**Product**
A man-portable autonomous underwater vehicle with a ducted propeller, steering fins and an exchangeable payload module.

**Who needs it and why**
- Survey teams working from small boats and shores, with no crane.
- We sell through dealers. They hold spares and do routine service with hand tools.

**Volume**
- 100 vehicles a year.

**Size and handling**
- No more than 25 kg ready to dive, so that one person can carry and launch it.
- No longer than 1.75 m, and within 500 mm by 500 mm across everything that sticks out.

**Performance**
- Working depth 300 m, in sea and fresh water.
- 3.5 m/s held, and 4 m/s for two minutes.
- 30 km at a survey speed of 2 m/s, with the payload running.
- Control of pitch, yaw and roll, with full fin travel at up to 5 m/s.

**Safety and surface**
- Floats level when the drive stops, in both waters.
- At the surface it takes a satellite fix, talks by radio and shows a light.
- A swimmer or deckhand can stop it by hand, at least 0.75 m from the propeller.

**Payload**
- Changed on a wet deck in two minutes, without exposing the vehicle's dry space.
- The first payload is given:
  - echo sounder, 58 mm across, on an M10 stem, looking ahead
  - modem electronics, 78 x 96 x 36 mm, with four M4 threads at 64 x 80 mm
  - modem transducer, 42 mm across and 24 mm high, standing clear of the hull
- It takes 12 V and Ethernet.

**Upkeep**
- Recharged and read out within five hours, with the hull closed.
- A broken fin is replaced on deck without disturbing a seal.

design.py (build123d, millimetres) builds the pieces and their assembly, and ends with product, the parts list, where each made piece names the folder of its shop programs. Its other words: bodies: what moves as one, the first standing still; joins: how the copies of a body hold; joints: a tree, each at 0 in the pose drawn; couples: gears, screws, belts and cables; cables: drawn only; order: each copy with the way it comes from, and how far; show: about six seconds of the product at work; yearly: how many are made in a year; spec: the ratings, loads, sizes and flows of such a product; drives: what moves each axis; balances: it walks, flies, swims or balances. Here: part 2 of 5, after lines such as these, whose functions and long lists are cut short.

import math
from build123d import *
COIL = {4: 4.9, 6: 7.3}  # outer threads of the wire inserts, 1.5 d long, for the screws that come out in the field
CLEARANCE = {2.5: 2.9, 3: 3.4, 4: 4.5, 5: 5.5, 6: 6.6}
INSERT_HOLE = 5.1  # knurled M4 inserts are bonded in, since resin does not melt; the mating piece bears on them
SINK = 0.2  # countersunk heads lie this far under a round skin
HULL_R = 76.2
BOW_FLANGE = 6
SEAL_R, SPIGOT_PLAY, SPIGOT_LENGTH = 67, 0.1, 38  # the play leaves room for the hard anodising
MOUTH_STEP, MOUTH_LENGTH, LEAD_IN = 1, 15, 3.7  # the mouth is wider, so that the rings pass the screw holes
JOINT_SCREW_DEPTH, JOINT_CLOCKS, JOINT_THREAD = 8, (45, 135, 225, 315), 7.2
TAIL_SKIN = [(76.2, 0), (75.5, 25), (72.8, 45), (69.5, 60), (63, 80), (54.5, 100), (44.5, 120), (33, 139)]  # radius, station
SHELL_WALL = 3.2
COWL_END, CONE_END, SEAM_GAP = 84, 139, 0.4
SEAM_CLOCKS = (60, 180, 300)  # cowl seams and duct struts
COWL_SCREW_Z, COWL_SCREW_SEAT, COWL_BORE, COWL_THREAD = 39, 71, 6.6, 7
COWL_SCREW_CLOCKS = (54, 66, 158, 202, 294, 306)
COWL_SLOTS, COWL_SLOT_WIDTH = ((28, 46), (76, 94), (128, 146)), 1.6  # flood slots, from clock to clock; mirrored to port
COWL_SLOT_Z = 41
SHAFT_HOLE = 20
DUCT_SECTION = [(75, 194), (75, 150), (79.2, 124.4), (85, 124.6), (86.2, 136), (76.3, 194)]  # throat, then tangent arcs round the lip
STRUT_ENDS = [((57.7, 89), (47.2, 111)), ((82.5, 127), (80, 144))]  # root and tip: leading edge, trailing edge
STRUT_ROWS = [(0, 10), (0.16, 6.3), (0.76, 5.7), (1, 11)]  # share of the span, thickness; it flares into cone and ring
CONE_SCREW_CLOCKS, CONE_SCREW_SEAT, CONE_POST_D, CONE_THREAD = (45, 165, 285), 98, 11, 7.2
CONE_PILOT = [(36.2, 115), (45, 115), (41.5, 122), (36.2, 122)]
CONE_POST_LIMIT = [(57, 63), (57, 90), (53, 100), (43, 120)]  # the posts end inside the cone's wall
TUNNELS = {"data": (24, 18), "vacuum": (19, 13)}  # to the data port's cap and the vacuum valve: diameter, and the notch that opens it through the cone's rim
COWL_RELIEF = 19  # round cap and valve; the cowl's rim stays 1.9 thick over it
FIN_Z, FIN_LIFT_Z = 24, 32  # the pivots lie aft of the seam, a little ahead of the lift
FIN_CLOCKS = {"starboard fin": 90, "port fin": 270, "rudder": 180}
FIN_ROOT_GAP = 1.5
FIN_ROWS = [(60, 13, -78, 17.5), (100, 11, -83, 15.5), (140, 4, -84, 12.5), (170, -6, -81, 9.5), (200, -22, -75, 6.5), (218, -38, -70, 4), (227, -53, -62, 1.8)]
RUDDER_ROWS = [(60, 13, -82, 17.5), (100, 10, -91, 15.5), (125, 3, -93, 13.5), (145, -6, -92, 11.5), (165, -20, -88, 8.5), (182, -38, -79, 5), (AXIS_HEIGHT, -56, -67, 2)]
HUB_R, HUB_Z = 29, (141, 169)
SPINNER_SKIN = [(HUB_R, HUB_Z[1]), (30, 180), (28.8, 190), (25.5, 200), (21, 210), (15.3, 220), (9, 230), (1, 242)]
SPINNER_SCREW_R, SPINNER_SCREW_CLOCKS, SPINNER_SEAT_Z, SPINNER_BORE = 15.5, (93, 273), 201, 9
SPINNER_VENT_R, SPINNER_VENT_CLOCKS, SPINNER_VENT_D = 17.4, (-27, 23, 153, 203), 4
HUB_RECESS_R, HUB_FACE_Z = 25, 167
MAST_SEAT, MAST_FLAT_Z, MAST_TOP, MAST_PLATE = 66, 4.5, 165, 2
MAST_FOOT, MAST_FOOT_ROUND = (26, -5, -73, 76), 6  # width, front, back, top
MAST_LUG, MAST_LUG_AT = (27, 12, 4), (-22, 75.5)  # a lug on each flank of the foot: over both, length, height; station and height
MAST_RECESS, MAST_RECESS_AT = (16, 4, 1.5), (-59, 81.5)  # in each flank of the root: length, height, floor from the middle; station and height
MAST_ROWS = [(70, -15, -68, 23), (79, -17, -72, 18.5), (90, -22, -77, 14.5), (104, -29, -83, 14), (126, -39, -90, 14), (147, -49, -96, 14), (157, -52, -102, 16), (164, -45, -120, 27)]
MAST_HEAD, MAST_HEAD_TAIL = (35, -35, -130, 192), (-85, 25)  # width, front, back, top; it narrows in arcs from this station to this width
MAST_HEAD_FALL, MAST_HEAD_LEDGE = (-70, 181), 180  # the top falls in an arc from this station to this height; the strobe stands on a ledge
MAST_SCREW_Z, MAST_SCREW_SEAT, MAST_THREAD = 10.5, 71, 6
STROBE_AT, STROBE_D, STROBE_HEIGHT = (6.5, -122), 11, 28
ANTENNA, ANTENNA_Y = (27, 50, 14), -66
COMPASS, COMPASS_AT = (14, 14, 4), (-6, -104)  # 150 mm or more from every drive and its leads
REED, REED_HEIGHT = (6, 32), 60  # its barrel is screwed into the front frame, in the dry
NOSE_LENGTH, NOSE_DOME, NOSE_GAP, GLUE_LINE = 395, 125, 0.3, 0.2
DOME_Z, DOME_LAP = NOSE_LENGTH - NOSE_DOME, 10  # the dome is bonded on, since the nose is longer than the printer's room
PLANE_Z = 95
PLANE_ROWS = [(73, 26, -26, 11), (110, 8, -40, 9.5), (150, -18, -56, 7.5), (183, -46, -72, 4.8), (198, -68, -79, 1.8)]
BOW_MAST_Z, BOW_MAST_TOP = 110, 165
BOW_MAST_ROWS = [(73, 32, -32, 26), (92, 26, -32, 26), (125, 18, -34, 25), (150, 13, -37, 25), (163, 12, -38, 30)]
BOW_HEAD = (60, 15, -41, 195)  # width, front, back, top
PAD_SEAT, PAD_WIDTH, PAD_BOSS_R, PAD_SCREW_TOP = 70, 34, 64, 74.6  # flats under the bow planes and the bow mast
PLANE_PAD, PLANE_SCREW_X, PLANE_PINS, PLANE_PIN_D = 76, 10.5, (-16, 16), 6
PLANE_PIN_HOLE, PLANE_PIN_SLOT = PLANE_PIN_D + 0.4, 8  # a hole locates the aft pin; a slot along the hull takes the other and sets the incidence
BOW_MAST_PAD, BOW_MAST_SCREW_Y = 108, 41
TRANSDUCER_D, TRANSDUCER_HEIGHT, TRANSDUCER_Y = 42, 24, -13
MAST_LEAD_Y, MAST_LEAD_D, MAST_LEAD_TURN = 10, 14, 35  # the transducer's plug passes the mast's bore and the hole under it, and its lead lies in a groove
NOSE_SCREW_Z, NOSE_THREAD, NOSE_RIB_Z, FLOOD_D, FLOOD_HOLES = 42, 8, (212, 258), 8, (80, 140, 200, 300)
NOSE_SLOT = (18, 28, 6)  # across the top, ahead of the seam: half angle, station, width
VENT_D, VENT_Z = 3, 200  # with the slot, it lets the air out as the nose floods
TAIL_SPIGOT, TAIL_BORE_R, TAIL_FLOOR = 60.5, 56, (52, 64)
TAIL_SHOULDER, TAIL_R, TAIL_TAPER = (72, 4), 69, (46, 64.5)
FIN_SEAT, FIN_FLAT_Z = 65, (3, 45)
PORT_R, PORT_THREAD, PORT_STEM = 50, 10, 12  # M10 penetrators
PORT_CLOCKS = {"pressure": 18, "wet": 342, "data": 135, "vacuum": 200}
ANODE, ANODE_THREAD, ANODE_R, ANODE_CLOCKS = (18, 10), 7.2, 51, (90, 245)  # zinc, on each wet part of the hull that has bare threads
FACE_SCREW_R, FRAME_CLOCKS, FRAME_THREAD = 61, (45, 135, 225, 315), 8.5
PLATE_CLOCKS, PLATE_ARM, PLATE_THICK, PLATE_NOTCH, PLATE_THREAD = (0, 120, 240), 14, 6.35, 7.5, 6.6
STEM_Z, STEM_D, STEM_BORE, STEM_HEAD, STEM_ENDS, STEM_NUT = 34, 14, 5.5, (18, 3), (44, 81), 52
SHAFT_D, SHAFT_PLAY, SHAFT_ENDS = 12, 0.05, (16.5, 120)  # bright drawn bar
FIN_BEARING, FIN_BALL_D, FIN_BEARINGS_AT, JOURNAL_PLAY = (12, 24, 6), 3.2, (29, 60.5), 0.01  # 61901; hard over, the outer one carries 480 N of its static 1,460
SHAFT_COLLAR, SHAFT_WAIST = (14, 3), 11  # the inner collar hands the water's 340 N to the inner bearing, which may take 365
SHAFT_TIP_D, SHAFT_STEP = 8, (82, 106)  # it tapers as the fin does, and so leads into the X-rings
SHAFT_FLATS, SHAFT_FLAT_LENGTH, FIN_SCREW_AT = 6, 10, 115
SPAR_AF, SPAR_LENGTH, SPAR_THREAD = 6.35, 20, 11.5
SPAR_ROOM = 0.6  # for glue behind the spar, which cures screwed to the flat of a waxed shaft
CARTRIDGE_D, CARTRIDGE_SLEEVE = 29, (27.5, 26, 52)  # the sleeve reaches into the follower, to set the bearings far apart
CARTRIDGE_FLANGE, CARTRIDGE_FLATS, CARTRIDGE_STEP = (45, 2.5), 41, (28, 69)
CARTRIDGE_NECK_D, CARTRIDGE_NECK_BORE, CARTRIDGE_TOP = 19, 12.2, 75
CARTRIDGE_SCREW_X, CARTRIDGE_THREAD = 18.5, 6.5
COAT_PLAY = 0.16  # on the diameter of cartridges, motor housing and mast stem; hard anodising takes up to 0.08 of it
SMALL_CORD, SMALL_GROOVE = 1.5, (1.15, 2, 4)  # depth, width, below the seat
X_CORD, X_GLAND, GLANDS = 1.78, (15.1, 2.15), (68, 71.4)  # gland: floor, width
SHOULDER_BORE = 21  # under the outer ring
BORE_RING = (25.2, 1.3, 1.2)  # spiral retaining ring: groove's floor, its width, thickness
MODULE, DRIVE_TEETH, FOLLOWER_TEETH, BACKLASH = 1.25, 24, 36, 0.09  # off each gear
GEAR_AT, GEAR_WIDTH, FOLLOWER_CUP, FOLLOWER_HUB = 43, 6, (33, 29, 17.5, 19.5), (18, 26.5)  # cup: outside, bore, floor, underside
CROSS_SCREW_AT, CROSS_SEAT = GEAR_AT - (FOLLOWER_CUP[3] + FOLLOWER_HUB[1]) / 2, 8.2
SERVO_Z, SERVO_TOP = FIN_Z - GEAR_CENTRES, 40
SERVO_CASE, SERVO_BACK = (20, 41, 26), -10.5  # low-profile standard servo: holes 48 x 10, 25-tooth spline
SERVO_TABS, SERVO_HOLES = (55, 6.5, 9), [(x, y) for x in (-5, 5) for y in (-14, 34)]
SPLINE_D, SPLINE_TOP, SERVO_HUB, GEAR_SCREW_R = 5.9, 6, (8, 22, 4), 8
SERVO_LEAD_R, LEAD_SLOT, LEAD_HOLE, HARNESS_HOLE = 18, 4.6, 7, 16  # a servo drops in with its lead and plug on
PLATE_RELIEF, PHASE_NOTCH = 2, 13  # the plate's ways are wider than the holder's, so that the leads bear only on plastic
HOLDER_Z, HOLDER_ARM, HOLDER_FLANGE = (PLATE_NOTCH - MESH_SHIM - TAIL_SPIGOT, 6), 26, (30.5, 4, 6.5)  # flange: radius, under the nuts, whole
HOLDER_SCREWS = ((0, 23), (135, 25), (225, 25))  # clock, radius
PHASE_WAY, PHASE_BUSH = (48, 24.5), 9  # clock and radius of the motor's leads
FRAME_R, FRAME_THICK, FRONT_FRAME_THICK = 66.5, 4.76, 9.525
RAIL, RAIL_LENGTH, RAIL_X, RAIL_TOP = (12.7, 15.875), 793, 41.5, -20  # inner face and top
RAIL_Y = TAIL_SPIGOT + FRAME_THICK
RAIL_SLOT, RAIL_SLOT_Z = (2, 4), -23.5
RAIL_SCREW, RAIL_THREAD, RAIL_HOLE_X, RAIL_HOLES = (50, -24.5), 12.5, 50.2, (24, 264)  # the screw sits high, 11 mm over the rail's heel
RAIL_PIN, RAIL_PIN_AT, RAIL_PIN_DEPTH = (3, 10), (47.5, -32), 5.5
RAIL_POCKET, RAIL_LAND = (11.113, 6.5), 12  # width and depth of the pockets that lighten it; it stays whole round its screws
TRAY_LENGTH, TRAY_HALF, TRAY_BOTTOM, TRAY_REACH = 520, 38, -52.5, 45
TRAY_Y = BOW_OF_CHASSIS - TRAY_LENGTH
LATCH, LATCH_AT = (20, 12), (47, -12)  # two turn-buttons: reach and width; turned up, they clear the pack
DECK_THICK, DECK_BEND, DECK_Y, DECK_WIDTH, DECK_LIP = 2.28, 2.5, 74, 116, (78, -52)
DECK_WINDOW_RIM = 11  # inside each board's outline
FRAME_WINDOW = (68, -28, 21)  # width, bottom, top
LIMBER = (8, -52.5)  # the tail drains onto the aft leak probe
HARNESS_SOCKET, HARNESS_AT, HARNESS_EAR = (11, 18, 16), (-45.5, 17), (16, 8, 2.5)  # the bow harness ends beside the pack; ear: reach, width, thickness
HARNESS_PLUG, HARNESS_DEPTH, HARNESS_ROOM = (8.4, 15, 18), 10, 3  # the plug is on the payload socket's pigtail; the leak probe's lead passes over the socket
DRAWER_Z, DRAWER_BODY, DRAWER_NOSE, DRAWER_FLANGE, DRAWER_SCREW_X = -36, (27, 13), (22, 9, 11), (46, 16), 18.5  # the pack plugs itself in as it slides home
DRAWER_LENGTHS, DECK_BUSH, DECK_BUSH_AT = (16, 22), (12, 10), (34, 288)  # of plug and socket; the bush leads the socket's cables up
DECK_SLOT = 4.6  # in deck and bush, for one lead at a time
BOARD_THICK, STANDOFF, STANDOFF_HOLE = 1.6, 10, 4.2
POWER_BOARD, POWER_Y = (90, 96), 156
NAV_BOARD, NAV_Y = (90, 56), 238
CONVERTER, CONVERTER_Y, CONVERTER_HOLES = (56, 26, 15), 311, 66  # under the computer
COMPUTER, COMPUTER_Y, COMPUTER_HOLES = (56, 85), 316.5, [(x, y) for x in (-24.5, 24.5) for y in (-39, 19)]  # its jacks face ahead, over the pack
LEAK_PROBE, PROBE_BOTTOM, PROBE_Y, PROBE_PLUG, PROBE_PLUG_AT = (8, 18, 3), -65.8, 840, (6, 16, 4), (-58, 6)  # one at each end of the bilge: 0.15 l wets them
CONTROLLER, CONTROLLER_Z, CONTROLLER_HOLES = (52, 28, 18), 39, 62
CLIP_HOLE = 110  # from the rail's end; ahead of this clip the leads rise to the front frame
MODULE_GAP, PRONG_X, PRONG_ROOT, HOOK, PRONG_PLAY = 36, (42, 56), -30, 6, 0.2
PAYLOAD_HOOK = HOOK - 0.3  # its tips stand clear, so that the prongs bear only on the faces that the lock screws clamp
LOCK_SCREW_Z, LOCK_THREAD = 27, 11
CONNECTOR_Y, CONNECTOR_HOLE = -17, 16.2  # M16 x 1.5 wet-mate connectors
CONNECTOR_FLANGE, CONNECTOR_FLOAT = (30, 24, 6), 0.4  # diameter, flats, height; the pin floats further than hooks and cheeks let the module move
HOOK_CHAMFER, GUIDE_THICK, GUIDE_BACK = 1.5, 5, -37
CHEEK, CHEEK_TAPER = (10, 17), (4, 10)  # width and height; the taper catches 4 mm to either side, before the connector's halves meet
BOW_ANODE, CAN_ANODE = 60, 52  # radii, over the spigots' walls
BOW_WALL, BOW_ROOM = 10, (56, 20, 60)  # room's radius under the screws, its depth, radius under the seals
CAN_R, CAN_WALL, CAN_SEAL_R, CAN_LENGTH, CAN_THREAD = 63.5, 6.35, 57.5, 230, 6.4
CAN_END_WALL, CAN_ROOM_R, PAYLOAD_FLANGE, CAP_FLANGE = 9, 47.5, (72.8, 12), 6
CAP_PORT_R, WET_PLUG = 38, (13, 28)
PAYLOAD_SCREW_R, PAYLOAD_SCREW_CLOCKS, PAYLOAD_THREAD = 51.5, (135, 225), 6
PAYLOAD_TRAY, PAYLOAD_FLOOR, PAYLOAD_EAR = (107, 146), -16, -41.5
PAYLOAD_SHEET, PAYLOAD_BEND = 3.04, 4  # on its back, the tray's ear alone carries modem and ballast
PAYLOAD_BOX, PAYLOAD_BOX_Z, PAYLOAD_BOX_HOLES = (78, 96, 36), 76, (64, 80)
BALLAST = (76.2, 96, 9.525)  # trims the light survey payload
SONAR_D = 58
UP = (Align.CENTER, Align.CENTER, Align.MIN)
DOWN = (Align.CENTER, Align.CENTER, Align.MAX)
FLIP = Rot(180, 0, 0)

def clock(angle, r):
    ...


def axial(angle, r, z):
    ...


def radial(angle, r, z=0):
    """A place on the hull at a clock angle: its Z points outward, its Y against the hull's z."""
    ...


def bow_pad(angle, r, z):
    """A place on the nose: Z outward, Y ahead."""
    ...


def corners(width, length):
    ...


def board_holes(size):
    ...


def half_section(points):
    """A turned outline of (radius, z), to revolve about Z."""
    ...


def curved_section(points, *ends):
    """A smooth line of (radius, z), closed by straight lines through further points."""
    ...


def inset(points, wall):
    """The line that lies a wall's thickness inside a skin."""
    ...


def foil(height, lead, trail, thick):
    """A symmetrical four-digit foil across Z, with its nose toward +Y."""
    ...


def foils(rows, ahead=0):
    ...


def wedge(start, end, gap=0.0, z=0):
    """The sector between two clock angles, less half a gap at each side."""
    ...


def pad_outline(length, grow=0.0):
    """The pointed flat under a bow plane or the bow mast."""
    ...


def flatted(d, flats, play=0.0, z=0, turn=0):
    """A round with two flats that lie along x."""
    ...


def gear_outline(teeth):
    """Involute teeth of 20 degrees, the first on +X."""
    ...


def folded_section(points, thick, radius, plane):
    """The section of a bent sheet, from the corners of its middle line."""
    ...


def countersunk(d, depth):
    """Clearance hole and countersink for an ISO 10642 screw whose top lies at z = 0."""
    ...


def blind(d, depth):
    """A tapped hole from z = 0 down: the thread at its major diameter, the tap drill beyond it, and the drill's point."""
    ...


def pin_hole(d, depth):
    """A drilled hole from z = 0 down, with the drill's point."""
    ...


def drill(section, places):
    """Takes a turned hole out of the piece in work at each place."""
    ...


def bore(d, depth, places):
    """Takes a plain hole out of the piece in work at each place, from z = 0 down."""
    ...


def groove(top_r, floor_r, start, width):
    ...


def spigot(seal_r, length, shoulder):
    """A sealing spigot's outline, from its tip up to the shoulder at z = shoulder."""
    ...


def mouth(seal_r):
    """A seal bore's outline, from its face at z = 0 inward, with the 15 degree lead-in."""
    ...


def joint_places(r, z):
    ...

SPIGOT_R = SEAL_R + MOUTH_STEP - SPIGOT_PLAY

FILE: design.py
def make_spinner():
    lip_r, room = HUB_RECESS_R - 0.2, [(22, HUB_FACE_Z - 1), (25, 178), (25, 190), (22, 200), (17.4, 210), (11.5, 220), (5, 230)]
    with BuildPart() as hollow:
        revolve(curved_section(room, (0, room[-1][1]), (0, room[0][1])), Axis.Z)
        bore(SPINNER_BORE + 4, 80, [axial(angle, SPINNER_SCREW_R, SPINNER_SKIN[-1][1]) for angle in SPINNER_SCREW_CLOCKS])
    with BuildPart() as spinner:
        revolve(curved_section(SPINNER_SKIN, (0, SPINNER_SKIN[-1][1]), (0, HUB_FACE_Z), (lip_r, HUB_FACE_Z), (lip_r, HUB_Z[1])), Axis.Z)
        add(hollow.part, mode=Mode.SUBTRACT)
        seats = [axial(angle, SPINNER_SCREW_R, SPINNER_SEAT_Z) for angle in SPINNER_SCREW_CLOCKS]
        bore(CLEARANCE[4], SPINNER_SEAT_Z - HUB_FACE_Z, seats)
        bore(SPINNER_BORE, 40, [seat * FLIP for seat in seats])
        bore(SPINNER_VENT_D, 30, [axial(angle, SPINNER_VENT_R, SPINNER_SEAT_Z) * FLIP for angle in SPINNER_VENT_CLOCKS])
    return spinner.part


# ---------------------------------------------------------------- fairing
def tail_body(skin):
    return curved_section(skin, (0, skin[-1][1]), (0, skin[0][1]))


def make_duct():
    """Tail cone, three struts and the ring, in one print."""
    start, inner = COWL_END + SEAM_GAP, inset(TAIL_SKIN, SHELL_WALL)
    with BuildPart() as posts:
        with Locations(*[axial(angle, PORT_R, TAIL_FLOOR[1]) for angle in CONE_SCREW_CLOCKS]):
            Cylinder(CONE_POST_D / 2, CONE_END - TAIL_FLOOR[1], align=UP)
        revolve(half_section([(0, TAIL_FLOOR[1] - 1), *CONE_POST_LIMIT, (0, CONE_POST_LIMIT[-1][1])]), Axis.Z, mode=Mode.INTERSECT)
    with BuildPart() as duct:
        with BuildSketch(Plane.XZ):
            with BuildLine():
                Polyline(TAIL_SKIN[-1], inner[-1])
                Spline(*inner)
                Polyline(inner[0], TAIL_SKIN[0])
                Spline(*TAIL_SKIN)
            make_face()
            Rectangle(HULL_R + 1, start, align=(Align.MIN, Align.MIN), mode=Mode.SUBTRACT)
            Polygon(*CONE_PILOT, align=None)  # centres the cone on the motor housing
            with BuildLine():
                edge = Line(*DUCT_SECTION[:2])
                for point in DUCT_SECTION[2:]:
                    edge = TangentArc(edge @ 1, point, tangent=edge % 1)
                Line(DUCT_SECTION[-1], DUCT_SECTION[0])
            make_face()
        revolve(axis=Axis.Z)
        for angle in SEAM_CLOCKS:
            loft([radial(angle, 0) * section for section in strut_sections()], ruled=True)
        add(posts.part)
        seats = [axial(angle, PORT_R, CONE_SCREW_SEAT) for angle in CONE_SCREW_CLOCKS]
        bore(CLEARANCE[4], CONE_SCREW_SEAT - TAIL_FLOOR[1], seats)
        bore(8, 30, [seat * FLIP for seat in seats])
        for name, (d, notch) in TUNNELS.items():
            bore(d, CONE_END - COWL_END, [axial(PORT_CLOCKS[name], PORT_R, CONE_END)])
            with Locations(radial(PORT_CLOCKS[name], PORT_R, COWL_END)):
                Box(notch, 2 * d, d, align=UP, mode=Mode.SUBTRACT)
    return duct.part


def strut_sections():
    """The strut's root and tip each lie inside the wall that they join."""
    sections = []
    for share, thick in STRUT_ROWS:
        (r0, z0, _), (r1, z1, _) = [Vector(root) * (1 - share) + Vector(tip) * share for root, tip in zip(*STRUT_ENDS)]
        chord = math.hypot(r1 - r0, z1 - z0)
        sections.append(Pos(0, -z0, r0) * Rot(math.degrees(math.atan2(r0 - r1, z1 - z0)), 0, 0) * foil(0, 0, -chord, thick))
    return sections


def cowl(start, end):
    """The part of the tail's collar between two seams."""
    screws = [angle for angle in COWL_SCREW_CLOCKS if (angle - start) % 360 < end - start]
    with BuildPart() as room:
        revolve(tail_body(inset(TAIL_SKIN, SHELL_WALL)), Axis.Z)
        bore(10, 6, [radial(angle, HULL_R - 2, COWL_SCREW_Z) for angle in screws])
        Cylinder(TAIL_R, TAIL_TAPER[0] - 1, align=UP)
    with BuildPart() as panel:
        revolve(tail_body(TAIL_SKIN), Axis.Z)
        add(room.part, mode=Mode.SUBTRACT)
        extrude(wedge(start, end, SEAM_GAP, SEAM_GAP), COWL_END - SEAM_GAP, dir=(0, 0, 1), mode=Mode.INTERSECT)
        seats = [radial(angle, COWL_SCREW_SEAT, COWL_SCREW_Z) for angle in screws]
        bore(CLEARANCE[3], 4, seats)
        bore(COWL_BORE, 8, [seat * FLIP for seat in seats])
        for first, last in COWL_SLOTS:
            for span in ((first, last), (-last, -first)):
                extrude(wedge(*span, z=COWL_SLOT_Z), COWL_SLOT_WIDTH, dir=(0, 0, 1), mode=Mode.SUBTRACT)
        bore(SHAFT_HOLE, 20, [radial(angle, HULL_R + 4, FIN_Z) for angle in FIN_CLOCKS.values()])
        bore(COWL_RELIEF, 20, [axial(PORT_CLOCKS[name], PORT_R, COWL_END + 1) for name in TUNNELS])
        width, _, back, _ = MAST_FOOT
        with BuildSketch(Plane(radial(0, MAST_SEAT - 10))):
            RectangleRounded(width + 3, 2 * (1.5 - back), 1)
        extrude(amount=30, mode=Mode.SUBTRACT)
    return panel.part


def make_top_cowl():
    return cowl(SEAM_CLOCKS[2] - 360, SEAM_CLOCKS[0])


def make_starboard_cowl():
    return cowl(*SEAM_CLOCKS[:2])


def make_port_cowl():
    return cowl(*SEAM_CLOCKS[1:])


# ---------------------------------------------------------------- fins and their drives
def fin(rows):
    """A fin about its pivot, Z outward from the hull's axis and Y ahead. Its root follows the cowls."""
    swept = [(HULL_R + FIN_ROOT_GAP, -20)] + [(r + FIN_ROOT_GAP, z) for r, z in TAIL_SKIN]
    with BuildPart() as hull:
        revolve(tail_body(swept), Axis.Z)
    with BuildPart() as blade:
        loft(foils(rows, FIN_Z))
        with Locations(radial(0, 0, FIN_Z).inverse()):
            add(hull.part, mode=Mode.SUBTRACT)
        # socket for the shaft, and the channel for spar and screw
        socket_r, tip_r, end = SHAFT_D / 2 + 0.075, SHAFT_TIP_D / 2 + 0.075, SHAFT_ENDS[1] + 0.3
        drill(half_section([(0, FIN_SEAT), (socket_r, FIN_SEAT), (socket_r, SHAFT_STEP[0] + 0.5), (tip_r, SHAFT_STEP[1] + 0.5), (tip_r, end), (0, end)]), [Pos()])
        with BuildSketch(Plane.XZ.offset(SHAFT_FLATS / 2 + SPAR_LENGTH + SPAR_ROOM)):
            with Locations((0, FIN_SCREW_AT)):
                RegularPolygon(SPAR_AF / 2 + 0.1, 6, major_radius=False, rotation=30)
        extrude(amount=-70, mode=Mode.SUBTRACT)
    return blade.part


def make_side_fin():
    return fin(FIN_ROWS)


def make_rudder():
    return fin(RUDDER_ROWS)


def make_fin_spar():
    with BuildPart() as spar:
        with BuildSketch():
            RegularPolygon(SPAR_AF / 2, 6, major_radius=False)
        extrude(amount=-SPAR_LENGTH)
        drill(blind(3, SPAR_THREAD), [Pos()])
    return spar.part


SHAFT_R, SHAFT_TIP_R, COLLAR_R = (SHAFT_D - JOURNAL_PLAY) / 2, (SHAFT_TIP_D - SHAFT_PLAY) / 2, SHAFT_COLLAR[0] / 2
COLLARS, LAND_START = (FIN_BEARINGS_AT[0] + FIN_BEARING[2], FIN_BEARINGS_AT[1]), FIN_BEARINGS_AT[1] + FIN_BEARING[2]
FIN_SHAFT_OUTSIDE = ([(SHAFT_R - 0.6, SHAFT_ENDS[0]), (SHAFT_R, SHAFT_ENDS[0] + 1), (SHAFT_R, COLLARS[0]), (COLLAR_R, COLLARS[0])]
                     + groove(COLLAR_R, SHAFT_WAIST / 2, COLLARS[0] + SHAFT_COLLAR[1], COLLARS[1] - COLLARS[0] - 2 * SHAFT_COLLAR[1])
                     + [(COLLAR_R, COLLARS[1]), (SHAFT_R, COLLARS[1]), (SHAFT_R, SHAFT_STEP[0]), (SHAFT_TIP_R, SHAFT_STEP[1]),
                        (SHAFT_TIP_R, SHAFT_ENDS[1] - 0.5), (SHAFT_TIP_R - 0.5, SHAFT_ENDS[1])])


def make_fin_shaft():
    """Its collars locate it between the bearings; the flats key the fin's spar."""
    with BuildPart() as shaft:
        revolve(half_section([(0, SHAFT_ENDS[0]), *FIN_SHAFT_OUTSIDE, (0, SHAFT_ENDS[1])]), Axis.Z)
        with Locations(*[(0, way * (SHAFT_FLATS / 2 + 1), SHAFT_ENDS[1]) for way in (-1, 1)]):
            Box(SHAFT_D, 2, SHAFT_FLAT_LENGTH, align=DOWN, mode=Mode.SUBTRACT)
        bore(CLEARANCE[3], SHAFT_D, [radial(0, SHAFT_D / 2, FIN_SCREW_AT)])
        bore(3, SHAFT_D, [radial(0, SHAFT_D / 2, CROSS_SCREW_AT)])
    return shaft.part


CARTRIDGE_R, SLEEVE_R, CARTRIDGE_END = (CARTRIDGE_D - COAT_PLAY) / 2, CARTRIDGE_SLEEVE[0] / 2, CARTRIDGE_SLEEVE[1]
SEAT_R, NECK_BORE_R, FLANGE_TOP = FIN_BEARING[1] / 2, CARTRIDGE_NECK_BORE / 2, FIN_SEAT + CARTRIDGE_FLANGE[1]
CARTRIDGE_OUTSIDE = ([(SLEEVE_R - 0.5, CARTRIDGE_END), (SLEEVE_R, CARTRIDGE_END + 0.5), (SLEEVE_R, CARTRIDGE_SLEEVE[2]), (CARTRIDGE_R, CARTRIDGE_SLEEVE[2] + 2)]
                     + groove(CARTRIDGE_R, CARTRIDGE_D / 2 - SMALL_GROOVE[0], FIN_SEAT - SMALL_GROOVE[2] - SMALL_GROOVE[1], SMALL_GROOVE[1])
                     + [(CARTRIDGE_R, FIN_SEAT), (CARTRIDGE_FLANGE[0] / 2, FIN_SEAT), (CARTRIDGE_FLANGE[0] / 2, FLANGE_TOP)])
CARTRIDGE_NECK = [(CARTRIDGE_STEP[0] / 2, FLANGE_TOP), (CARTRIDGE_STEP[0] / 2, CARTRIDGE_STEP[1]), (CARTRIDGE_NECK_D / 2, CARTRIDGE_STEP[1]),
                  (CARTRIDGE_NECK_D / 2, CARTRIDGE_TOP - 0.5), (CARTRIDGE_NECK_D / 2 - 0.5, CARTRIDGE_TOP)]
CARTRIDGE_SEAT = ([(SEAT_R + 0.3, CARTRIDGE_END), (SEAT_R, CARTRIDGE_END + 0.3)] + groove(SEAT_R, BORE_RING[0] / 2, FIN_BEARINGS_AT[0] - BORE_RING[1], BORE_RING[1])
                  + [(SEAT_R, LAND_START), (SHOULDER_BORE / 2, LAND_START), (SHOULDER_BORE / 2, LAND_START + 0.3), (NECK_BORE_R, LAND_START + 0.3)])
CARTRIDGE_GLANDS = ([p for z in GLANDS for p in groove(NECK_BORE_R, X_GLAND[0] / 2, z, X_GLAND[1])] + [(NECK_BORE_R, CARTRIDGE_TOP - 0.3), (NECK_BORE_R + 0.3, CARTRIDGE_TOP)])
CARTRIDGE_SCREWS = [Pos(way * CARTRIDGE_SCREW_X, 0, FLANGE_TOP) for way in (-1, 1)]


def make_fin_cartridge():
    """Two X-rings in its neck, and two ball bearings in the dry behind them."""
    with BuildPart() as cartridge:
        revolve(half_section(CARTRIDGE_OUTSIDE + CARTRIDGE_NECK + (CARTRIDGE_SEAT + CARTRIDGE_GLANDS)[::-1]), Axis.Z)
        Box(2 * CARTRIDGE_FLANGE[0], CARTRIDGE_FLATS, CARTRIDGE_TOP, align=UP, mode=Mode.INTERSECT)
        drill(countersunk(3, CARTRIDGE_FLANGE[1]), CARTRIDGE_SCREWS)
    return cartridge.part


FOLLOWER_OUTSIDE = [(FOLLOWER_HUB[0] / 2, -FOLLOWER_HUB[1]), (FOLLOWER_HUB[0] / 2, -FOLLOWER_CUP[3]), (FOLLOWER_CUP[0] / 2, -FOLLOWER_CUP[3]), (FOLLOWER_CUP[0] / 2, 0)]
FOLLOWER_INSIDE = [(FOLLOWER_CUP[1] / 2 + 0.5, GEAR_WIDTH), (FOLLOWER_CUP[1] / 2, GEAR_WIDTH - 0.5), (FOLLOWER_CUP[1] / 2, -FOLLOWER_CUP[2]),
                   (SHAFT_D / 2 + 0.4, -FOLLOWER_CUP[2]), (SHAFT_D / 2, -FOLLOWER_CUP[2] - 0.4)]


def make_follower_gear():
    """A cup round the cartridge's end, so that the teeth lie between the bearings."""
    screw = radial(0, CROSS_SEAT, CROSS_SCREW_AT - GEAR_AT)
    with BuildPart() as gear:
        extrude(gear_outline(FOLLOWER_TEETH), GEAR_WIDTH, dir=(0, 0, 1))
        revolve(half_section([(0, -FOLLOWER_HUB[1]), *FOLLOWER_OUTSIDE, (0, 0)]), Axis.Z)
        drill(half_section([(0, GEAR_WIDTH), *FOLLOWER_INSIDE, (SHAFT_D / 2, -FOLLOWER_HUB[1]), (0, -FOLLOWER_HUB[1])]), [Pos()])
        bore(CLEARANCE[3], CROSS_SEAT, [screw])
        bore(6, 2, [screw * FLIP])
    return gear.part


def make_drive_gear():
    with BuildPart() as gear:
        extrude(gear_outline(DRIVE_TEETH), GEAR_WIDTH, dir=(0, 0, 1))
        bore(SERVO_HUB[0], GEAR_WIDTH, [Pos(0, 0, GEAR_WIDTH)])
        drill(countersunk(3, GEAR_WIDTH), [Pos(way * GEAR_SCREW_R, 0, 0) * FLIP for way in (-1, 1)])
    return gear.part


SERVO_PLACES = [radial(angle, SERVO_TOP, SERVO_Z) for angle in FIN_CLOCKS.values()]


def lead_ways(z=0, wider=0):
    """Slots, open to the rim, for the servos' leads; holes for the motor's leads and the harness."""
    with BuildSketch(Plane.XY.offset(z)) as ways:
        for angle in FIN_CLOCKS.values():
            with Locations(clock(angle, 2 * SERVO_LEAD_R)):
                SlotCenterToCenter(2 * SERVO_LEAD_R + 2, LEAD_SLOT + wider, rotation=90 - angle)
        with Locations(clock(*PHASE_WAY)):
            Circle(LEAD_HOLE / 2)
        Circle((HARNESS_HOLE + wider) / 2)
    return ways.sketch


def make_servo_holder():
    front, back = HOLDER_Z
    width, length, height = SERVO_CASE
    reach = SERVO_TOP - SERVO_TABS[2]
    with BuildPart() as holder:
        with BuildSketch(Plane.XY.offset(front)):
            Rectangle(2 * reach, HOLDER_ARM)
            Rectangle(HOLDER_ARM, reach, align=(Align.CENTER, Align.MAX))
        extrude(amount=back - front)
        with Locations((0, 0, front)):
            Cylinder(HOLDER_FLANGE[0], HOLDER_FLANGE[2], align=UP)
        with BuildSketch(Plane.XY.offset(front + HOLDER_FLANGE[1])):
            with Locations(*[clock(*screw) for screw in HOLDER_SCREWS]):
                RegularPolygon(2.9, 6, major_radius=False)  # pockets for M3 nuts
        extrude(amount=HOLDER_FLANGE[2], mode=Mode.SUBTRACT)
        with Locations(*[place * Pos(0, SERVO_BACK + length / 2 + 0.2) for place in SERVO_PLACES]):  # each servo butts on the wall at its output's end
            Box(width + 0.4, length + 0.4, height + 0.3, align=DOWN, mode=Mode.SUBTRACT)
        bore(2.3, 8.5, [place * Pos(x, y, -SERVO_TABS[2]) for place in SERVO_PLACES for x, y in SERVO_HOLES])
        bore(HARNESS_HOLE, back - front, [Pos(0, 0, back)])
        extrude(lead_ways(front), SERVO_Z - SERVO_BACK - length - front, mode=Mode.SUBTRACT)
        bore(CLEARANCE[3], HOLDER_FLANGE[1], [axial(angle, r, front) * FLIP for angle, r in HOLDER_SCREWS])
    return holder.part


PLATE_SCREWS = [clock(angle, FACE_SCREW_R) for angle in PLATE_CLOCKS] + [clock(*screw) for screw in HOLDER_SCREWS]


def servo_plate_outline():
    with BuildSketch() as outline:
        Circle(HOLDER_FLANGE[0] + 3.5)
        for angle in PLATE_CLOCKS:
            Rectangle(PLATE_ARM, SEAL_R, rotation=-angle, align=(Align.CENTER, Align.MIN))
        Circle(SEAL_R - 1, mode=Mode.INTERSECT)
        fillet(outline.vertices().filter_by(lambda v: Vector(v).length < 50), 6)
        add(lead_ways(wider=PLATE_RELIEF), mode=Mode.SUBTRACT)
        with Locations(clock(PHASE_WAY[0], 2 * PHASE_WAY[1])):
            SlotCenterToCenter(2 * PHASE_WAY[1], PHASE_NOTCH, rotation=90 - PHASE_WAY[0], mode=Mode.SUBTRACT)
    return outline.sketch


def make_servo_plate():
    with BuildPart() as plate:
        extrude(servo_plate_outline(), PLATE_THICK)
        drill(countersunk(3, PLATE_THICK), [Pos(x, y, 0) * FLIP for x, y in PLATE_SCREWS])
    return plate.part


# ---------------------------------------------------------------- masts
MAST_WAY = ((0, -STEM_Z, STEM_ENDS[1] - 2), (0, ANTENNA_Y, MAST_TOP + 2))  # the cable's bore


def head_outline(head, z, less=0.0):
    width, front, back, _ = head
    with BuildSketch(Plane.XY.offset(z)) as outline:
        with Locations((0, (front + back) / 2)):
            RectangleRounded(width - 2 * less, front - back - 2 * less, 3)
    return outline.sketch


def mast_head_outline(z, less=0.0):
    (width, front, back, _), (station, tail) = MAST_HEAD, MAST_HEAD_TAIL
    with BuildSketch(Plane.XY.offset(z)) as outline:
        with BuildLine():
            side = Polyline((0, front - less), (width / 2 - less, front - less), (width / 2 - less, station))
            taper = TangentArc(side @ 1, (tail / 2 - less, back + less), tangent=(0, -1))
            Line(taper @ 1, (0, back + less))
            mirror(about=Plane.YZ)
        make_face()
    return outline.sketch


def cable_bore(start, end, d):
    way = Vector(end) - Vector(start)
    return Solid.make_cylinder(d / 2, way.length, Plane(start, z_dir=way))

def make_tail_mast():
    width, front, back, top = MAST_FOOT
    with BuildPart() as lugs:
        with Locations((0, *MAST_LUG_AT)):
            Box(*MAST_LUG)
        fillet(lugs.edges(), 1.5)
    with BuildPart() as mast:
        with BuildSketch(Plane.XY.offset(MAST_SEAT)):
            with Locations((0, (front + back) / 2)):
                SlotOverall(front - back, width, rotation=90)
        extrude(amount=top - MAST_SEAT)
        fillet(mast.edges().group_by(Axis.Z)[-1], MAST_FOOT_ROUND)
        loft(foils(MAST_ROWS))
        extrude(mast_head_outline(MAST_TOP - MAST_PLATE, 1), MAST_PLATE)
        add(lugs.part)
        with BuildSketch(Plane.YZ.offset(MAST_RECESS[2]), Plane.YZ.offset(-MAST_RECESS[2] - width)):
            with Locations(MAST_RECESS_AT):
                SlotOverall(*MAST_RECESS[:2])
        extrude(amount=width, mode=Mode.SUBTRACT)
        # seat for the stem, cable bore and the screw that clocks the mast
        stem = Pos(0, -STEM_Z, MAST_SEAT) * FLIP
        bore(STEM_HEAD[0] + 0.4, STEM_HEAD[1] + 0.1, [stem])
        bore(PORT_THREAD + 0.2, STEM_ENDS[1] - MAST_SEAT + 0.2, [stem])
        add(cable_bore(*MAST_WAY, 6.5), mode=Mode.SUBTRACT)
        bore(CLEARANCE[3], top - MAST_SEAT, [Pos(0, -MAST_SCREW_Z, top)])
        bore(6.2, top - MAST_SCREW_SEAT, [Pos(0, -MAST_SCREW_Z, top)])
    return mast.part


def make_mast_head():
    """Antenna, compass and strobe are potted in it with epoxy."""
    (width, front, back, top), (fall, low) = MAST_HEAD, MAST_HEAD_FALL
    with BuildPart() as head:
        with BuildSketch(Plane.YZ):
            with BuildLine():
                Polyline((back, low), (back, MAST_TOP), (front, MAST_TOP), (front, top), (fall, top))
                TangentArc((fall, top), (back, low), tangent=(-1, 0))
            make_face()
        extrude(amount=width, both=True)
        extrude(mast_head_outline(MAST_TOP), top, mode=Mode.INTERSECT)
        fillet(head.edges().filter_by(lambda e: e.center().Z > MAST_TOP + 0.1 and abs(e.center().X) > 1 and abs(e.center().Y - MAST_HEAD_TAIL[0]) > 1), 1.5)
        with Locations((STROBE_AT[0] + 2, STROBE_AT[1] - 1, MAST_HEAD_LEDGE)):
            Box(STROBE_D + 8, STROBE_D + 6, top, align=UP, mode=Mode.SUBTRACT)
        for at, (x, y, height) in (((0, ANTENNA_Y), ANTENNA), (COMPASS_AT, COMPASS)):
            with Locations((*at, MAST_TOP)):
                Box(x + 0.6, y + 0.6, height + 0.3, align=UP, mode=Mode.SUBTRACT)
        bore(STROBE_D + 0.3, top - MAST_TOP, [Pos(*STROBE_AT, top)])
        with Locations((*STROBE_AT, MAST_TOP), (*COMPASS_AT, MAST_TOP)):
            Box(4, 34, 4, align=(Align.CENTER, Align.MIN, Align.MIN), mode=Mode.SUBTRACT)
    return head.part


STEM_R, STEM_SHOULDER = (STEM_D - COAT_PLAY) / 2, TAIL_BORE_R + 0.5
STEM_OUTSIDE = ([(PORT_THREAD / 2 - 1, STEM_ENDS[0]), (PORT_THREAD / 2, STEM_ENDS[0] + 1), (PORT_THREAD / 2, STEM_SHOULDER), (STEM_R - 0.5, STEM_SHOULDER), (STEM_R, STEM_SHOULDER + 1)]
                + groove(STEM_R, STEM_D / 2 - SMALL_GROOVE[0], MAST_SEAT - SMALL_GROOVE[2] - SMALL_GROOVE[1], SMALL_GROOVE[1])
                + [(STEM_R, MAST_SEAT), (STEM_HEAD[0] / 2, MAST_SEAT), (STEM_HEAD[0] / 2, MAST_SEAT + STEM_HEAD[1]), (PORT_THREAD / 2, MAST_SEAT + STEM_HEAD[1]),
                   (PORT_THREAD / 2, STEM_ENDS[1] - 0.5), (PORT_THREAD / 2 - 0.5, STEM_ENDS[1])])


def make_mast_stem():
    """A hollow M10 penetrator; the cable is potted in its bore."""
    with BuildPart() as stem:
        revolve(half_section([(STEM_BORE / 2, STEM_ENDS[0]), *STEM_OUTSIDE, (STEM_BORE / 2, STEM_ENDS[1])]), Axis.Z)
    return stem.part


def make_saddle_washer():
    """Gives the mast's nut a flat seat in the housing's round bore."""
    with BuildPart() as washer:
        with Locations((0, 0, STEM_NUT)):
            Cylinder(9.5, TAIL_BORE_R, align=UP)
        Cylinder(TAIL_BORE_R, 30, rotation=(90, 0, 0), mode=Mode.INTERSECT)
        bore(PORT_THREAD + 0.5, 10, [Pos(0, 0, TAIL_BORE_R + 1)])
    return washer.part


def nose_pad(length):
    """The plate that fills a flat of the nose, flush with its skin."""
    with BuildPart() as pad:
        extrude(Pos(0, 0, PAD_SEAT) * pad_outline(length), 10, dir=(0, 0, 1))
        Cylinder(HULL_R, 2 * length, rotation=(90, 0, 0), mode=Mode.INTERSECT)
    return pad.part


def pad_holes(places):
    """Sinks the screws' heads under the round skin of the pad in work."""
    drill(half_section([(0, 2), (4.5, 2), (4.5, 0), (CLEARANCE[4] / 2, CLEARANCE[4] / 2 - 4.5), (CLEARANCE[4] / 2, -6), (0, -6)]), places)


PLANE_SCREWS = [Pos(way * PLANE_SCREW_X, 0, PAD_SCREW_TOP) for way in (-1, 1)]
BOW_MAST_SCREWS = [Pos(0, way * BOW_MAST_SCREW_Y, PAD_SCREW_TOP) for way in (-1, 1)]
BOW_MAST_WAY = ((0, MAST_LEAD_Y, PAD_SEAT - 2), (0, TRANSDUCER_Y, BOW_MAST_TOP + 2))


def make_bow_plane():
    with BuildPart() as plane:
        add(nose_pad(PLANE_PAD))
        loft(foils(PLANE_ROWS))
        with Locations(*[(0, y, PAD_SEAT) for y in PLANE_PINS]):
            Cylinder(PLANE_PIN_D / 2, 5, align=DOWN)
        pad_holes(PLANE_SCREWS)
    return plane.part


def make_bow_mast():
    with BuildPart() as mast:
        add(nose_pad(BOW_MAST_PAD))
        loft(foils(BOW_MAST_ROWS))
        extrude(head_outline(BOW_HEAD, BOW_MAST_TOP - 3, 1), 3)
        add(cable_bore(*BOW_MAST_WAY, MAST_LEAD_D), mode=Mode.SUBTRACT)
        pad_holes(BOW_MAST_SCREWS)
    return mast.part


def make_bow_head():
    """The modem's transducer is potted in it with urethane."""
    with BuildPart() as head:
        extrude(head_outline(BOW_HEAD, BOW_MAST_TOP), BOW_HEAD[3] - BOW_MAST_TOP)
        fillet(head.edges().group_by(Axis.Z)[-1], 2.5)
        bore(TRANSDUCER_D + 0.4, TRANSDUCER_HEIGHT + 0.3, [Pos(0, TRANSDUCER_Y, BOW_MAST_TOP) * FLIP])
    return head.part


# ---------------------------------------------------------------- bow and payload module
PRONG_END, PRONG_R = MODULE_GAP - PRONG_PLAY, 66
LOCK_X = sum(PRONG_X) / 2
BOW_OUTSIDE = spigot(SEAL_R, SPIGOT_LENGTH, -BOW_FLANGE) + [(HULL_R, -BOW_FLANGE), (HULL_R, -0.3), (HULL_R - 0.3, 0)]
BOW_INSIDE = [(BOW_ROOM[2], -BOW_FLANGE - SPIGOT_LENGTH), (BOW_ROOM[2], -BOW_ROOM[1] - 4), (BOW_ROOM[0], -BOW_ROOM[1]), (BOW_ROOM[0], -BOW_WALL - 3), (BOW_ROOM[0] - 3, -BOW_WALL), (0, -BOW_WALL)]


def can_end(flange_r, flange):
    """Outside and inside of a disc that closes the payload can, its outer face at z = 0."""
    outside = spigot(CAN_SEAL_R, SPIGOT_LENGTH, -flange) + [(flange_r, -flange), (flange_r, -0.5), (flange_r - 0.5, 0)]
    return outside, [(CAN_ROOM_R, -flange - SPIGOT_LENGTH), (CAN_ROOM_R, -CAN_END_WALL - 3), (CAN_ROOM_R - 3, -CAN_END_WALL), (0, -CAN_END_WALL)]


PAYLOAD_OUTSIDE, PAYLOAD_INSIDE = can_end(*PAYLOAD_FLANGE)
CAP_OUTSIDE, CAP_INSIDE = can_end(CAN_R, CAP_FLANGE)
CAN_SPIGOT_R = CAN_SEAL_R + MOUTH_STEP - SPIGOT_PLAY
CAN_MOUTH = mouth(CAN_SEAL_R) + [(CAN_SEAL_R, SPIGOT_LENGTH + 2), (CAN_R - CAN_WALL, SPIGOT_LENGTH + 3)]
CAP_PORTS = [(0, 0), (0, CAP_PORT_R), (0, -CAP_PORT_R)]


def bulkhead(outside, inside, tip):
    """A disc with two hooked prongs. Two of them, face to face, interlock by sliding 12 mm."""
    notch = (MODULE_GAP + PRONG_PLAY) / 2
    with BuildPart() as disc:
        revolve(half_section(outside + [(0, 0)] + inside[::-1]), Axis.Z)
        with BuildSketch(Plane.YZ.offset(PRONG_X[0]), Plane.YZ.offset(-PRONG_X[1])):
            Polygon((PRONG_ROOT, 0), (-HOOK, 0), (-HOOK, notch), (tip - HOOK_CHAMFER, notch), (tip, notch + HOOK_CHAMFER), (tip, PRONG_END), (PRONG_ROOT, PRONG_END), align=None)
        extrude(amount=PRONG_X[1] - PRONG_X[0])
        bore(CONNECTOR_HOLE, BOW_WALL + 1, [Pos(0, CONNECTOR_Y, 0)])
    return disc.part


def make_prong_guide():
    """Bonded between a bulkhead's prongs: its cheeks centre the other bulkhead's prongs, and its flats clock the connector."""
    half, (width, height), (narrow, taper) = PRONG_X[0] - PRONG_PLAY, CHEEK, CHEEK_TAPER
    with BuildPart() as guide:
        with BuildSketch():
            with Locations((0, (GUIDE_BACK - PRONG_ROOT) / 2)):
                Rectangle(2 * half, -PRONG_ROOT - GUIDE_BACK)
        extrude(amount=GUIDE_THICK)
        with BuildSketch(Plane.XZ.offset(HOOK)):
            Polygon((half - width, 0), (half, 0), (half, height - taper), (half - narrow, height), (half - width, height), align=None)
            mirror(about=Plane.YZ)
        extrude(amount=PRONG_ROOT - HOOK)
        extrude(Pos(0, CONNECTOR_Y) * flatted(*CONNECTOR_FLANGE[:2], 0.1, turn=90), GUIDE_THICK, mode=Mode.SUBTRACT)
    return guide.part


BOW_ANODE_AT, PAYLOAD_ANODE_AT, CAP_ANODE_AT = Pos(0, BOW_ANODE), Pos(0, CAN_ANODE), Pos(CAN_ANODE, 0)
LOCK_COILS = [Pos(way * LOCK_X, 0) * radial(0, -HOOK, MODULE_GAP - LOCK_SCREW_Z) for way in (-1, 1)]


def make_bow_bulkhead():
    with BuildPart() as disc:
        add(bulkhead(BOW_OUTSIDE, BOW_INSIDE, HOOK))
        drill(blind(COIL[4], JOINT_THREAD), joint_places(SPIGOT_R, -BOW_FLANGE - JOINT_SCREW_DEPTH))
        drill(blind(4, ANODE_THREAD), [BOW_ANODE_AT])
        bore(CLEARANCE[6], HOOK - PRONG_ROOT, [Pos(way * LOCK_X, 0) * radial(0, HOOK, LOCK_SCREW_Z) for way in (-1, 1)])
    return disc.part


def make_payload_bulkhead():
    flange_r, flange = PAYLOAD_FLANGE
    with BuildPart() as disc:
        add(bulkhead(PAYLOAD_OUTSIDE, PAYLOAD_INSIDE, PAYLOAD_HOOK))
        drill(blind(4, CAN_THREAD), joint_places(CAN_SPIGOT_R, -flange - JOINT_SCREW_DEPTH))
        drill(blind(3, NOSE_THREAD), joint_places(flange_r, MODULE_GAP - NOSE_SCREW_Z))
        drill(blind(COIL[6], LOCK_THREAD), LOCK_COILS)
        drill(blind(4, ANODE_THREAD), [PAYLOAD_ANODE_AT])
        drill(blind(3, PAYLOAD_THREAD), [axial(180 - angle, PAYLOAD_SCREW_R, -flange - SPIGOT_LENGTH) * FLIP for angle in PAYLOAD_SCREW_CLOCKS])
    return disc.part


def make_payload_can():
    with BuildPart() as can:
        revolve(half_section([(CAN_R, 0), (CAN_R, CAN_LENGTH)] + [(r, CAN_LENGTH - z) for r, z in CAN_MOUTH] + CAN_MOUTH[::-1]), Axis.Z)
        for z in (JOINT_SCREW_DEPTH, CAN_LENGTH - JOINT_SCREW_DEPTH):
            drill(countersunk(4, 7), [place * Rot(0, 0, 90) for place in joint_places(CAN_R - SINK, z)])
    return can.part


def make_payload_cap():
    with BuildPart() as cap:
        revolve(half_section(CAP_OUTSIDE + [(0, 0)] + CAP_INSIDE[::-1]), Axis.Z)
        drill(blind(4, CAN_THREAD), joint_places(CAN_SPIGOT_R, -CAP_FLANGE - JOINT_SCREW_DEPTH))
        drill(blind(4, ANODE_THREAD), [CAP_ANODE_AT])
        bore(PORT_THREAD, CAN_END_WALL, [Pos(x, y, 0) for x, y in CAP_PORTS])
    return cap.part


EAR_SIDE = [(38, 0), (44, 6), (48, 13)]  # from the ear's foot to its full width
PAYLOAD_WING_Z = 12


def make_payload_tray():
    """Its ear is screwed to the payload bulkhead, and its edges rest in the can; z runs ahead from the ear."""
    (width, length), half = PAYLOAD_TRAY, EAR_SIDE[-1][0]
    floor = PAYLOAD_FLOOR - PAYLOAD_SHEET / 2
    with BuildPart() as tray:
        extrude(folded_section([(PAYLOAD_EAR, PAYLOAD_SHEET / 2), (floor, PAYLOAD_SHEET / 2), (floor, length)], PAYLOAD_SHEET, PAYLOAD_BEND, Plane.YZ), half, both=True)
        with BuildSketch():
            with Locations((0, PAYLOAD_EAR)):
                side = EAR_SIDE + [(half, 40)]
                Polygon(*side, *[(-x, y) for x, y in side[::-1]], align=None)
        extrude(amount=length, mode=Mode.INTERSECT)
        with Locations((0, floor, PAYLOAD_WING_Z)):
            Box(width, PAYLOAD_SHEET, length - PAYLOAD_WING_Z, align=UP)
        bore(CLEARANCE[3], PAYLOAD_SHEET, [axial(angle, PAYLOAD_SCREW_R, PAYLOAD_SHEET) for angle in PAYLOAD_SCREW_CLOCKS])
        bore(CLEARANCE[4], PAYLOAD_SHEET, [radial(0, PAYLOAD_FLOOR, PAYLOAD_BOX_Z) * Pos(x, y) for x, y in corners(*PAYLOAD_BOX_HOLES)])
    return tray.part


def make_ballast():
    with BuildPart() as ballast:
        Box(*BALLAST, align=DOWN)
        bore(CLEARANCE[4], BALLAST[2], [Pos(x, y) for x, y in corners(*PAYLOAD_BOX_HOLES)])
    return ballast.part


PLANE_PLACES = [bow_pad(angle, 0, PLANE_Z) for angle in (90, 270)]
BOW_MAST_PLACE = bow_pad(0, 0, BOW_MAST_Z)
NOSE_INSERTS = ([place * Pos(screw.position.X, screw.position.Y, PAD_SEAT) for place in PLANE_PLACES for screw in PLANE_SCREWS]
                + [BOW_MAST_PLACE * Pos(0, screw.position.Y, PAD_SEAT) for screw in BOW_MAST_SCREWS])


def make_nose_shell():
    """A flooded shell round the payload can."""
    pads = [(place, PLANE_PAD) for place in PLANE_PLACES] + [(BOW_MAST_PLACE, BOW_MAST_PAD)]
    rib_start, rib_end = NOSE_RIB_Z
    with BuildPart() as room:
        Cylinder(HULL_R - SHELL_WALL, DOME_Z, align=UP)
        for place, length in pads:
            extrude(place * Pos(0, 0, PAD_BOSS_R) * pad_outline(length, 3), 12, mode=Mode.SUBTRACT)
        for angle in SEAM_CLOCKS:
            rib = half_section([(HULL_R, rib_start), (HULL_R, rib_end), (CAN_R + 0.3, rib_end), (CAN_R + 0.3, rib_start + 25)])
            extrude(Rot(0, 0, 90 - angle) * rib, 2, both=True, mode=Mode.SUBTRACT)
    with BuildPart() as nose:
        with Locations((0, 0, NOSE_GAP)):
            Cylinder(HULL_R, DOME_Z - NOSE_GAP, align=UP, rotation=(0, 0, 20))
        add(room.part, mode=Mode.SUBTRACT)
        for place, length in pads:
            extrude(place * Pos(0, 0, PAD_SEAT) * pad_outline(length, 0.3), 10, mode=Mode.SUBTRACT)
        bore(INSERT_HOLE, 9, NOSE_INSERTS)
        bore(PLANE_PIN_HOLE, 9, [place * Pos(0, PLANE_PINS[0], PAD_SEAT) for place in PLANE_PLACES])
        for place in PLANE_PLACES:
            with BuildSketch(Plane(place * Pos(0, PLANE_PINS[1], PAD_SEAT))):
                SlotOverall(PLANE_PIN_SLOT, PLANE_PIN_HOLE, rotation=90)
            extrude(amount=-9, mode=Mode.SUBTRACT)
        bore(MAST_LEAD_D, 9, [BOW_MAST_PLACE * Pos(0, MAST_LEAD_Y, PAD_SEAT)])
        with Locations(BOW_MAST_PLACE * Pos(0, MAST_LEAD_Y, PAD_SEAT - 2) * Rot(0, 0, MAST_LEAD_TURN)):
            Box(6, 42, 6, align=(Align.CENTER, Align.MIN, Align.MAX), mode=Mode.SUBTRACT)
        drill(countersunk(3, 4), joint_places(HULL_R - SINK, NOSE_SCREW_Z))
        extrude(wedge(-NOSE_SLOT[0], NOSE_SLOT[0], z=NOSE_SLOT[1]), NOSE_SLOT[2], dir=(0, 0, 1), mode=Mode.SUBTRACT)
        # vent, flood holes and the way to the two lock screws
        bore(VENT_D, 6, [radial(0, HULL_R + 1, VENT_Z)])
        bore(FLOOD_D, 12, [radial(180, HULL_R + 1, z) for z in FLOOD_HOLES[:-1]])
        bore(12, 45, [Pos(way * LOCK_X, 0) * radial(180, HULL_R, LOCK_SCREW_Z) for way in (-1, 1)])
    return nose.part


def make_nose_dome():
    lap_r = HULL_R - SHELL_WALL - GLUE_LINE
    with BuildPart() as dome:
        with BuildSketch(Plane.XZ):
            with Locations((0, DOME_Z)):
                Ellipse(HULL_R, NOSE_DOME)
                Ellipse(HULL_R - SHELL_WALL, NOSE_DOME - SHELL_WALL, mode=Mode.SUBTRACT)
                Rectangle(HULL_R + 1, NOSE_DOME, align=(Align.MIN, Align.MIN), mode=Mode.INTERSECT)
                Polygon((lap_r - 2.4, -DOME_LAP), (lap_r - 0.6, -DOME_LAP), (lap_r, 1 - DOME_LAP), (lap_r, 0), (lap_r + 1, 0), (lap_r + 1, 7), (lap_r - 2.4, 3), align=None)
        revolve(axis=Axis.Z)
        # sonar window and flood hole
        bore(SONAR_D + 1, 30, [Pos(0, 0, NOSE_LENGTH)])
        bore(FLOOD_D, 12, [radial(180, HULL_R + 1, FLOOD_HOLES[-1])])
    return dome.part


# ---------------------------------------------------------------- chassis
RAIL_SCREWS = [(way * RAIL_SCREW[0], RAIL_SCREW[1]) for way in (-1, 1)]
RAIL_PINS = [(way * RAIL_PIN_AT[0], RAIL_PIN_AT[1]) for way in (-1, 1)]
CONTROLLER_SCREWS = [(way * CONTROLLER_HOLES / 2, CONTROLLER_Z) for way in (-1, 1)]
LATCH_SCREWS = [(way * LATCH_AT[0], LATCH_AT[1]) for way in (-1, 1)]
HARNESS_NOTCH = tuple(at - size / 2 - 0.2 for at, size in zip(HARNESS_AT, HARNESS_SOCKET))
HARNESS_SCREW = (HARNESS_AT[0], HARNESS_AT[1] - HARNESS_EAR[0])
RAIL_HOLE_Y = [way * (RAIL_LENGTH / 2 - y) for way in (-1, 1) for y in (*RAIL_HOLES, CLIP_HOLE)]
RAIL_POCKETS = [(first + RAIL_LAND / 2, last - RAIL_LAND / 2) for first, last in zip(sorted(RAIL_HOLE_Y), sorted(RAIL_HOLE_Y)[1:])]


def aft_frame_outline():
    width, bottom, top = FRAME_WINDOW
    with BuildSketch() as outline:
        Circle(FRAME_R)
        with Locations((0, (top + bottom) / 2)):
            RectangleRounded(width, top - bottom, 6, mode=Mode.SUBTRACT)
        with Locations(*[clock(angle, FACE_SCREW_R) for angle in FRAME_CLOCKS]):
            Circle(CLEARANCE[4] / 2, mode=Mode.SUBTRACT)
        with Locations((0, LIMBER[1])):
            Circle(LIMBER[0] / 2, mode=Mode.SUBTRACT)
    return outline.sketch


def make_aft_frame():
    """Lies against the tail housing, and leads the motor controller's heat to it."""
    with BuildPart() as frame:
        extrude(aft_frame_outline(), FRAME_THICK)
        drill(countersunk(4, FRAME_THICK), [Pos(x, y, FRAME_THICK) for x, y in RAIL_SCREWS])
        bore(RAIL_PIN[0], FRAME_THICK, [Pos(x, y, FRAME_THICK) for x, y in RAIL_PINS])
        bore(3, FRAME_THICK, [Pos(x, y, FRAME_THICK) for x, y in CONTROLLER_SCREWS])
    return frame.part


def front_frame_outline():
    with BuildSketch() as outline:
        Circle(SEAL_R - 0.3)
        with Locations((0, -22)):
            RectangleRounded(2 * TRAY_HALF + 2, 120, 14, mode=Mode.SUBTRACT)
        with Locations((0, RAIL_SLOT_Z)):
            Rectangle(2 * TRAY_REACH + 1.5, 4, mode=Mode.SUBTRACT)
        with Locations((0, -46)):
            Rectangle(2 * SEAL_R, 30, align=(Align.CENTER, Align.MAX), mode=Mode.SUBTRACT)
        with Locations(HARNESS_NOTCH):  # open, so that the finished harness is laid in from the side
            Rectangle(TRAY_HALF, HARNESS_SOCKET[1] + HARNESS_ROOM, align=Align.MIN, mode=Mode.SUBTRACT)
    return outline.sketch


def make_front_frame():
    """An arch that rests in the bow's joint ring; the battery tray slides out through it."""
    with BuildPart() as frame:
        extrude(front_frame_outline(), FRONT_FRAME_THICK)
        bore(CLEARANCE[4], FRONT_FRAME_THICK, [Pos(x, y, FRONT_FRAME_THICK) for x, y in RAIL_SCREWS])
        bore(RAIL_PIN[0], FRONT_FRAME_THICK, [Pos(x, y, FRONT_FRAME_THICK) for x, y in RAIL_PINS])
        bore(3, FRONT_FRAME_THICK, [Pos(x, y, FRONT_FRAME_THICK) for x, y in (PROBE_PLUG_AT, HARNESS_SCREW)])
        bore(REED[0], FRONT_FRAME_THICK, [Pos(0, REED_HEIGHT, FRONT_FRAME_THICK)])
        bore(4, FRONT_FRAME_THICK, [Pos(x, y, FRONT_FRAME_THICK) for x, y in LATCH_SCREWS])
    return frame.part


def rail_ends(at):
    return [Pos(at[0], way * RAIL_LENGTH / 2, at[1]) * Rot(-90 * way, 0, 0) for way in (-1, 1)]


def make_chassis_rail():
    """The starboard rail, about its middle; turned end for end it is the port rail."""
    with BuildPart() as rail:
        with Locations((RAIL_X, 0, RAIL_TOP)):
            Box(RAIL[0], RAIL_LENGTH, RAIL[1], align=(Align.MIN, Align.CENTER, Align.MAX))
        with Locations((RAIL_X, 0, RAIL_SLOT_Z)):
            Box(2 * RAIL_SLOT[1], RAIL_LENGTH, RAIL_SLOT[0], mode=Mode.SUBTRACT)
        with BuildSketch(Plane.YZ.offset(RAIL_X + RAIL[0])):
            for first, last in RAIL_POCKETS:
                with Locations(((first + last) / 2, RAIL_TOP - RAIL[1] / 2)):
                    SlotOverall(last - first, RAIL_POCKET[0])
        extrude(amount=-RAIL_POCKET[1], mode=Mode.SUBTRACT)
        drill(blind(4, RAIL_THREAD), rail_ends(RAIL_SCREW))
        drill(pin_hole(RAIL_PIN[0] - 0.02, RAIL_PIN_DEPTH + 1.5), rail_ends(RAIL_PIN_AT))
        bore(4, RAIL[1], [Pos(RAIL_HOLE_X, y, RAIL_TOP) for y in RAIL_HOLE_Y])
    return rail.part


DECK_SCREWS = [(way * RAIL_HOLE_X, RAIL_Y + y) for way in (-1, 1) for y in RAIL_HOLES]
CLIP_SCREWS = [(-RAIL_HOLE_X, RAIL_Y + RAIL_LENGTH - y) for y in (CLIP_HOLE, RAIL_HOLES[1])]
BOARD_POSTS = [(x, at + y) for size, at in ((POWER_BOARD, POWER_Y), (NAV_BOARD, NAV_Y)) for x, y in board_holes(size)]
COMPUTER_POSTS = [(x, COMPUTER_Y + y) for x, y in COMPUTER_HOLES]
CONVERTER_SCREWS = [(way * CONVERTER_HOLES / 2, CONVERTER_Y) for way in (-1, 1)]
DECK_END = TRAY_Y - 10  # the wide part ends short of the bend
DECK_HOLES = ((CLEARANCE[4], DECK_SCREWS), (STANDOFF_HOLE, BOARD_POSTS), (CLEARANCE[2.5], COMPUTER_POSTS), (CLEARANCE[3], CONVERTER_SCREWS))
DRAWER_SCREWS = [(way * DRAWER_SCREW_X, DRAWER_Z) for way in (-1, 1)]
LIP_WINDOW = [size + 2 for size in DRAWER_BODY]


def deck_outline(z=0):
    """Its level part. The battery harness goes in through a slot, with its plugs on; the rail then closes the slot."""
    with BuildSketch(Plane.XY.offset(z)) as outline:
        with Locations((0, (DECK_Y + DECK_END) / 2)):
            RectangleRounded(DECK_WIDTH, DECK_END - DECK_Y, 4)
        for (width, length), y in ((POWER_BOARD, POWER_Y), (NAV_BOARD, NAV_Y)):
            with Locations((0, y)):
                RectangleRounded(width - 2 * DECK_WINDOW_RIM, length - 2 * DECK_WINDOW_RIM, 6, mode=Mode.SUBTRACT)
        for d, points in DECK_HOLES:
            with Locations(*points):
                Circle(d / 2, mode=Mode.SUBTRACT)
        with Locations(DECK_BUSH_AT):
            Circle(DECK_BUSH[0] / 2, mode=Mode.SUBTRACT)
            Rectangle(DECK_WIDTH / 2, DECK_SLOT, align=(Align.MIN, Align.CENTER), mode=Mode.SUBTRACT)
    return outline.sketch
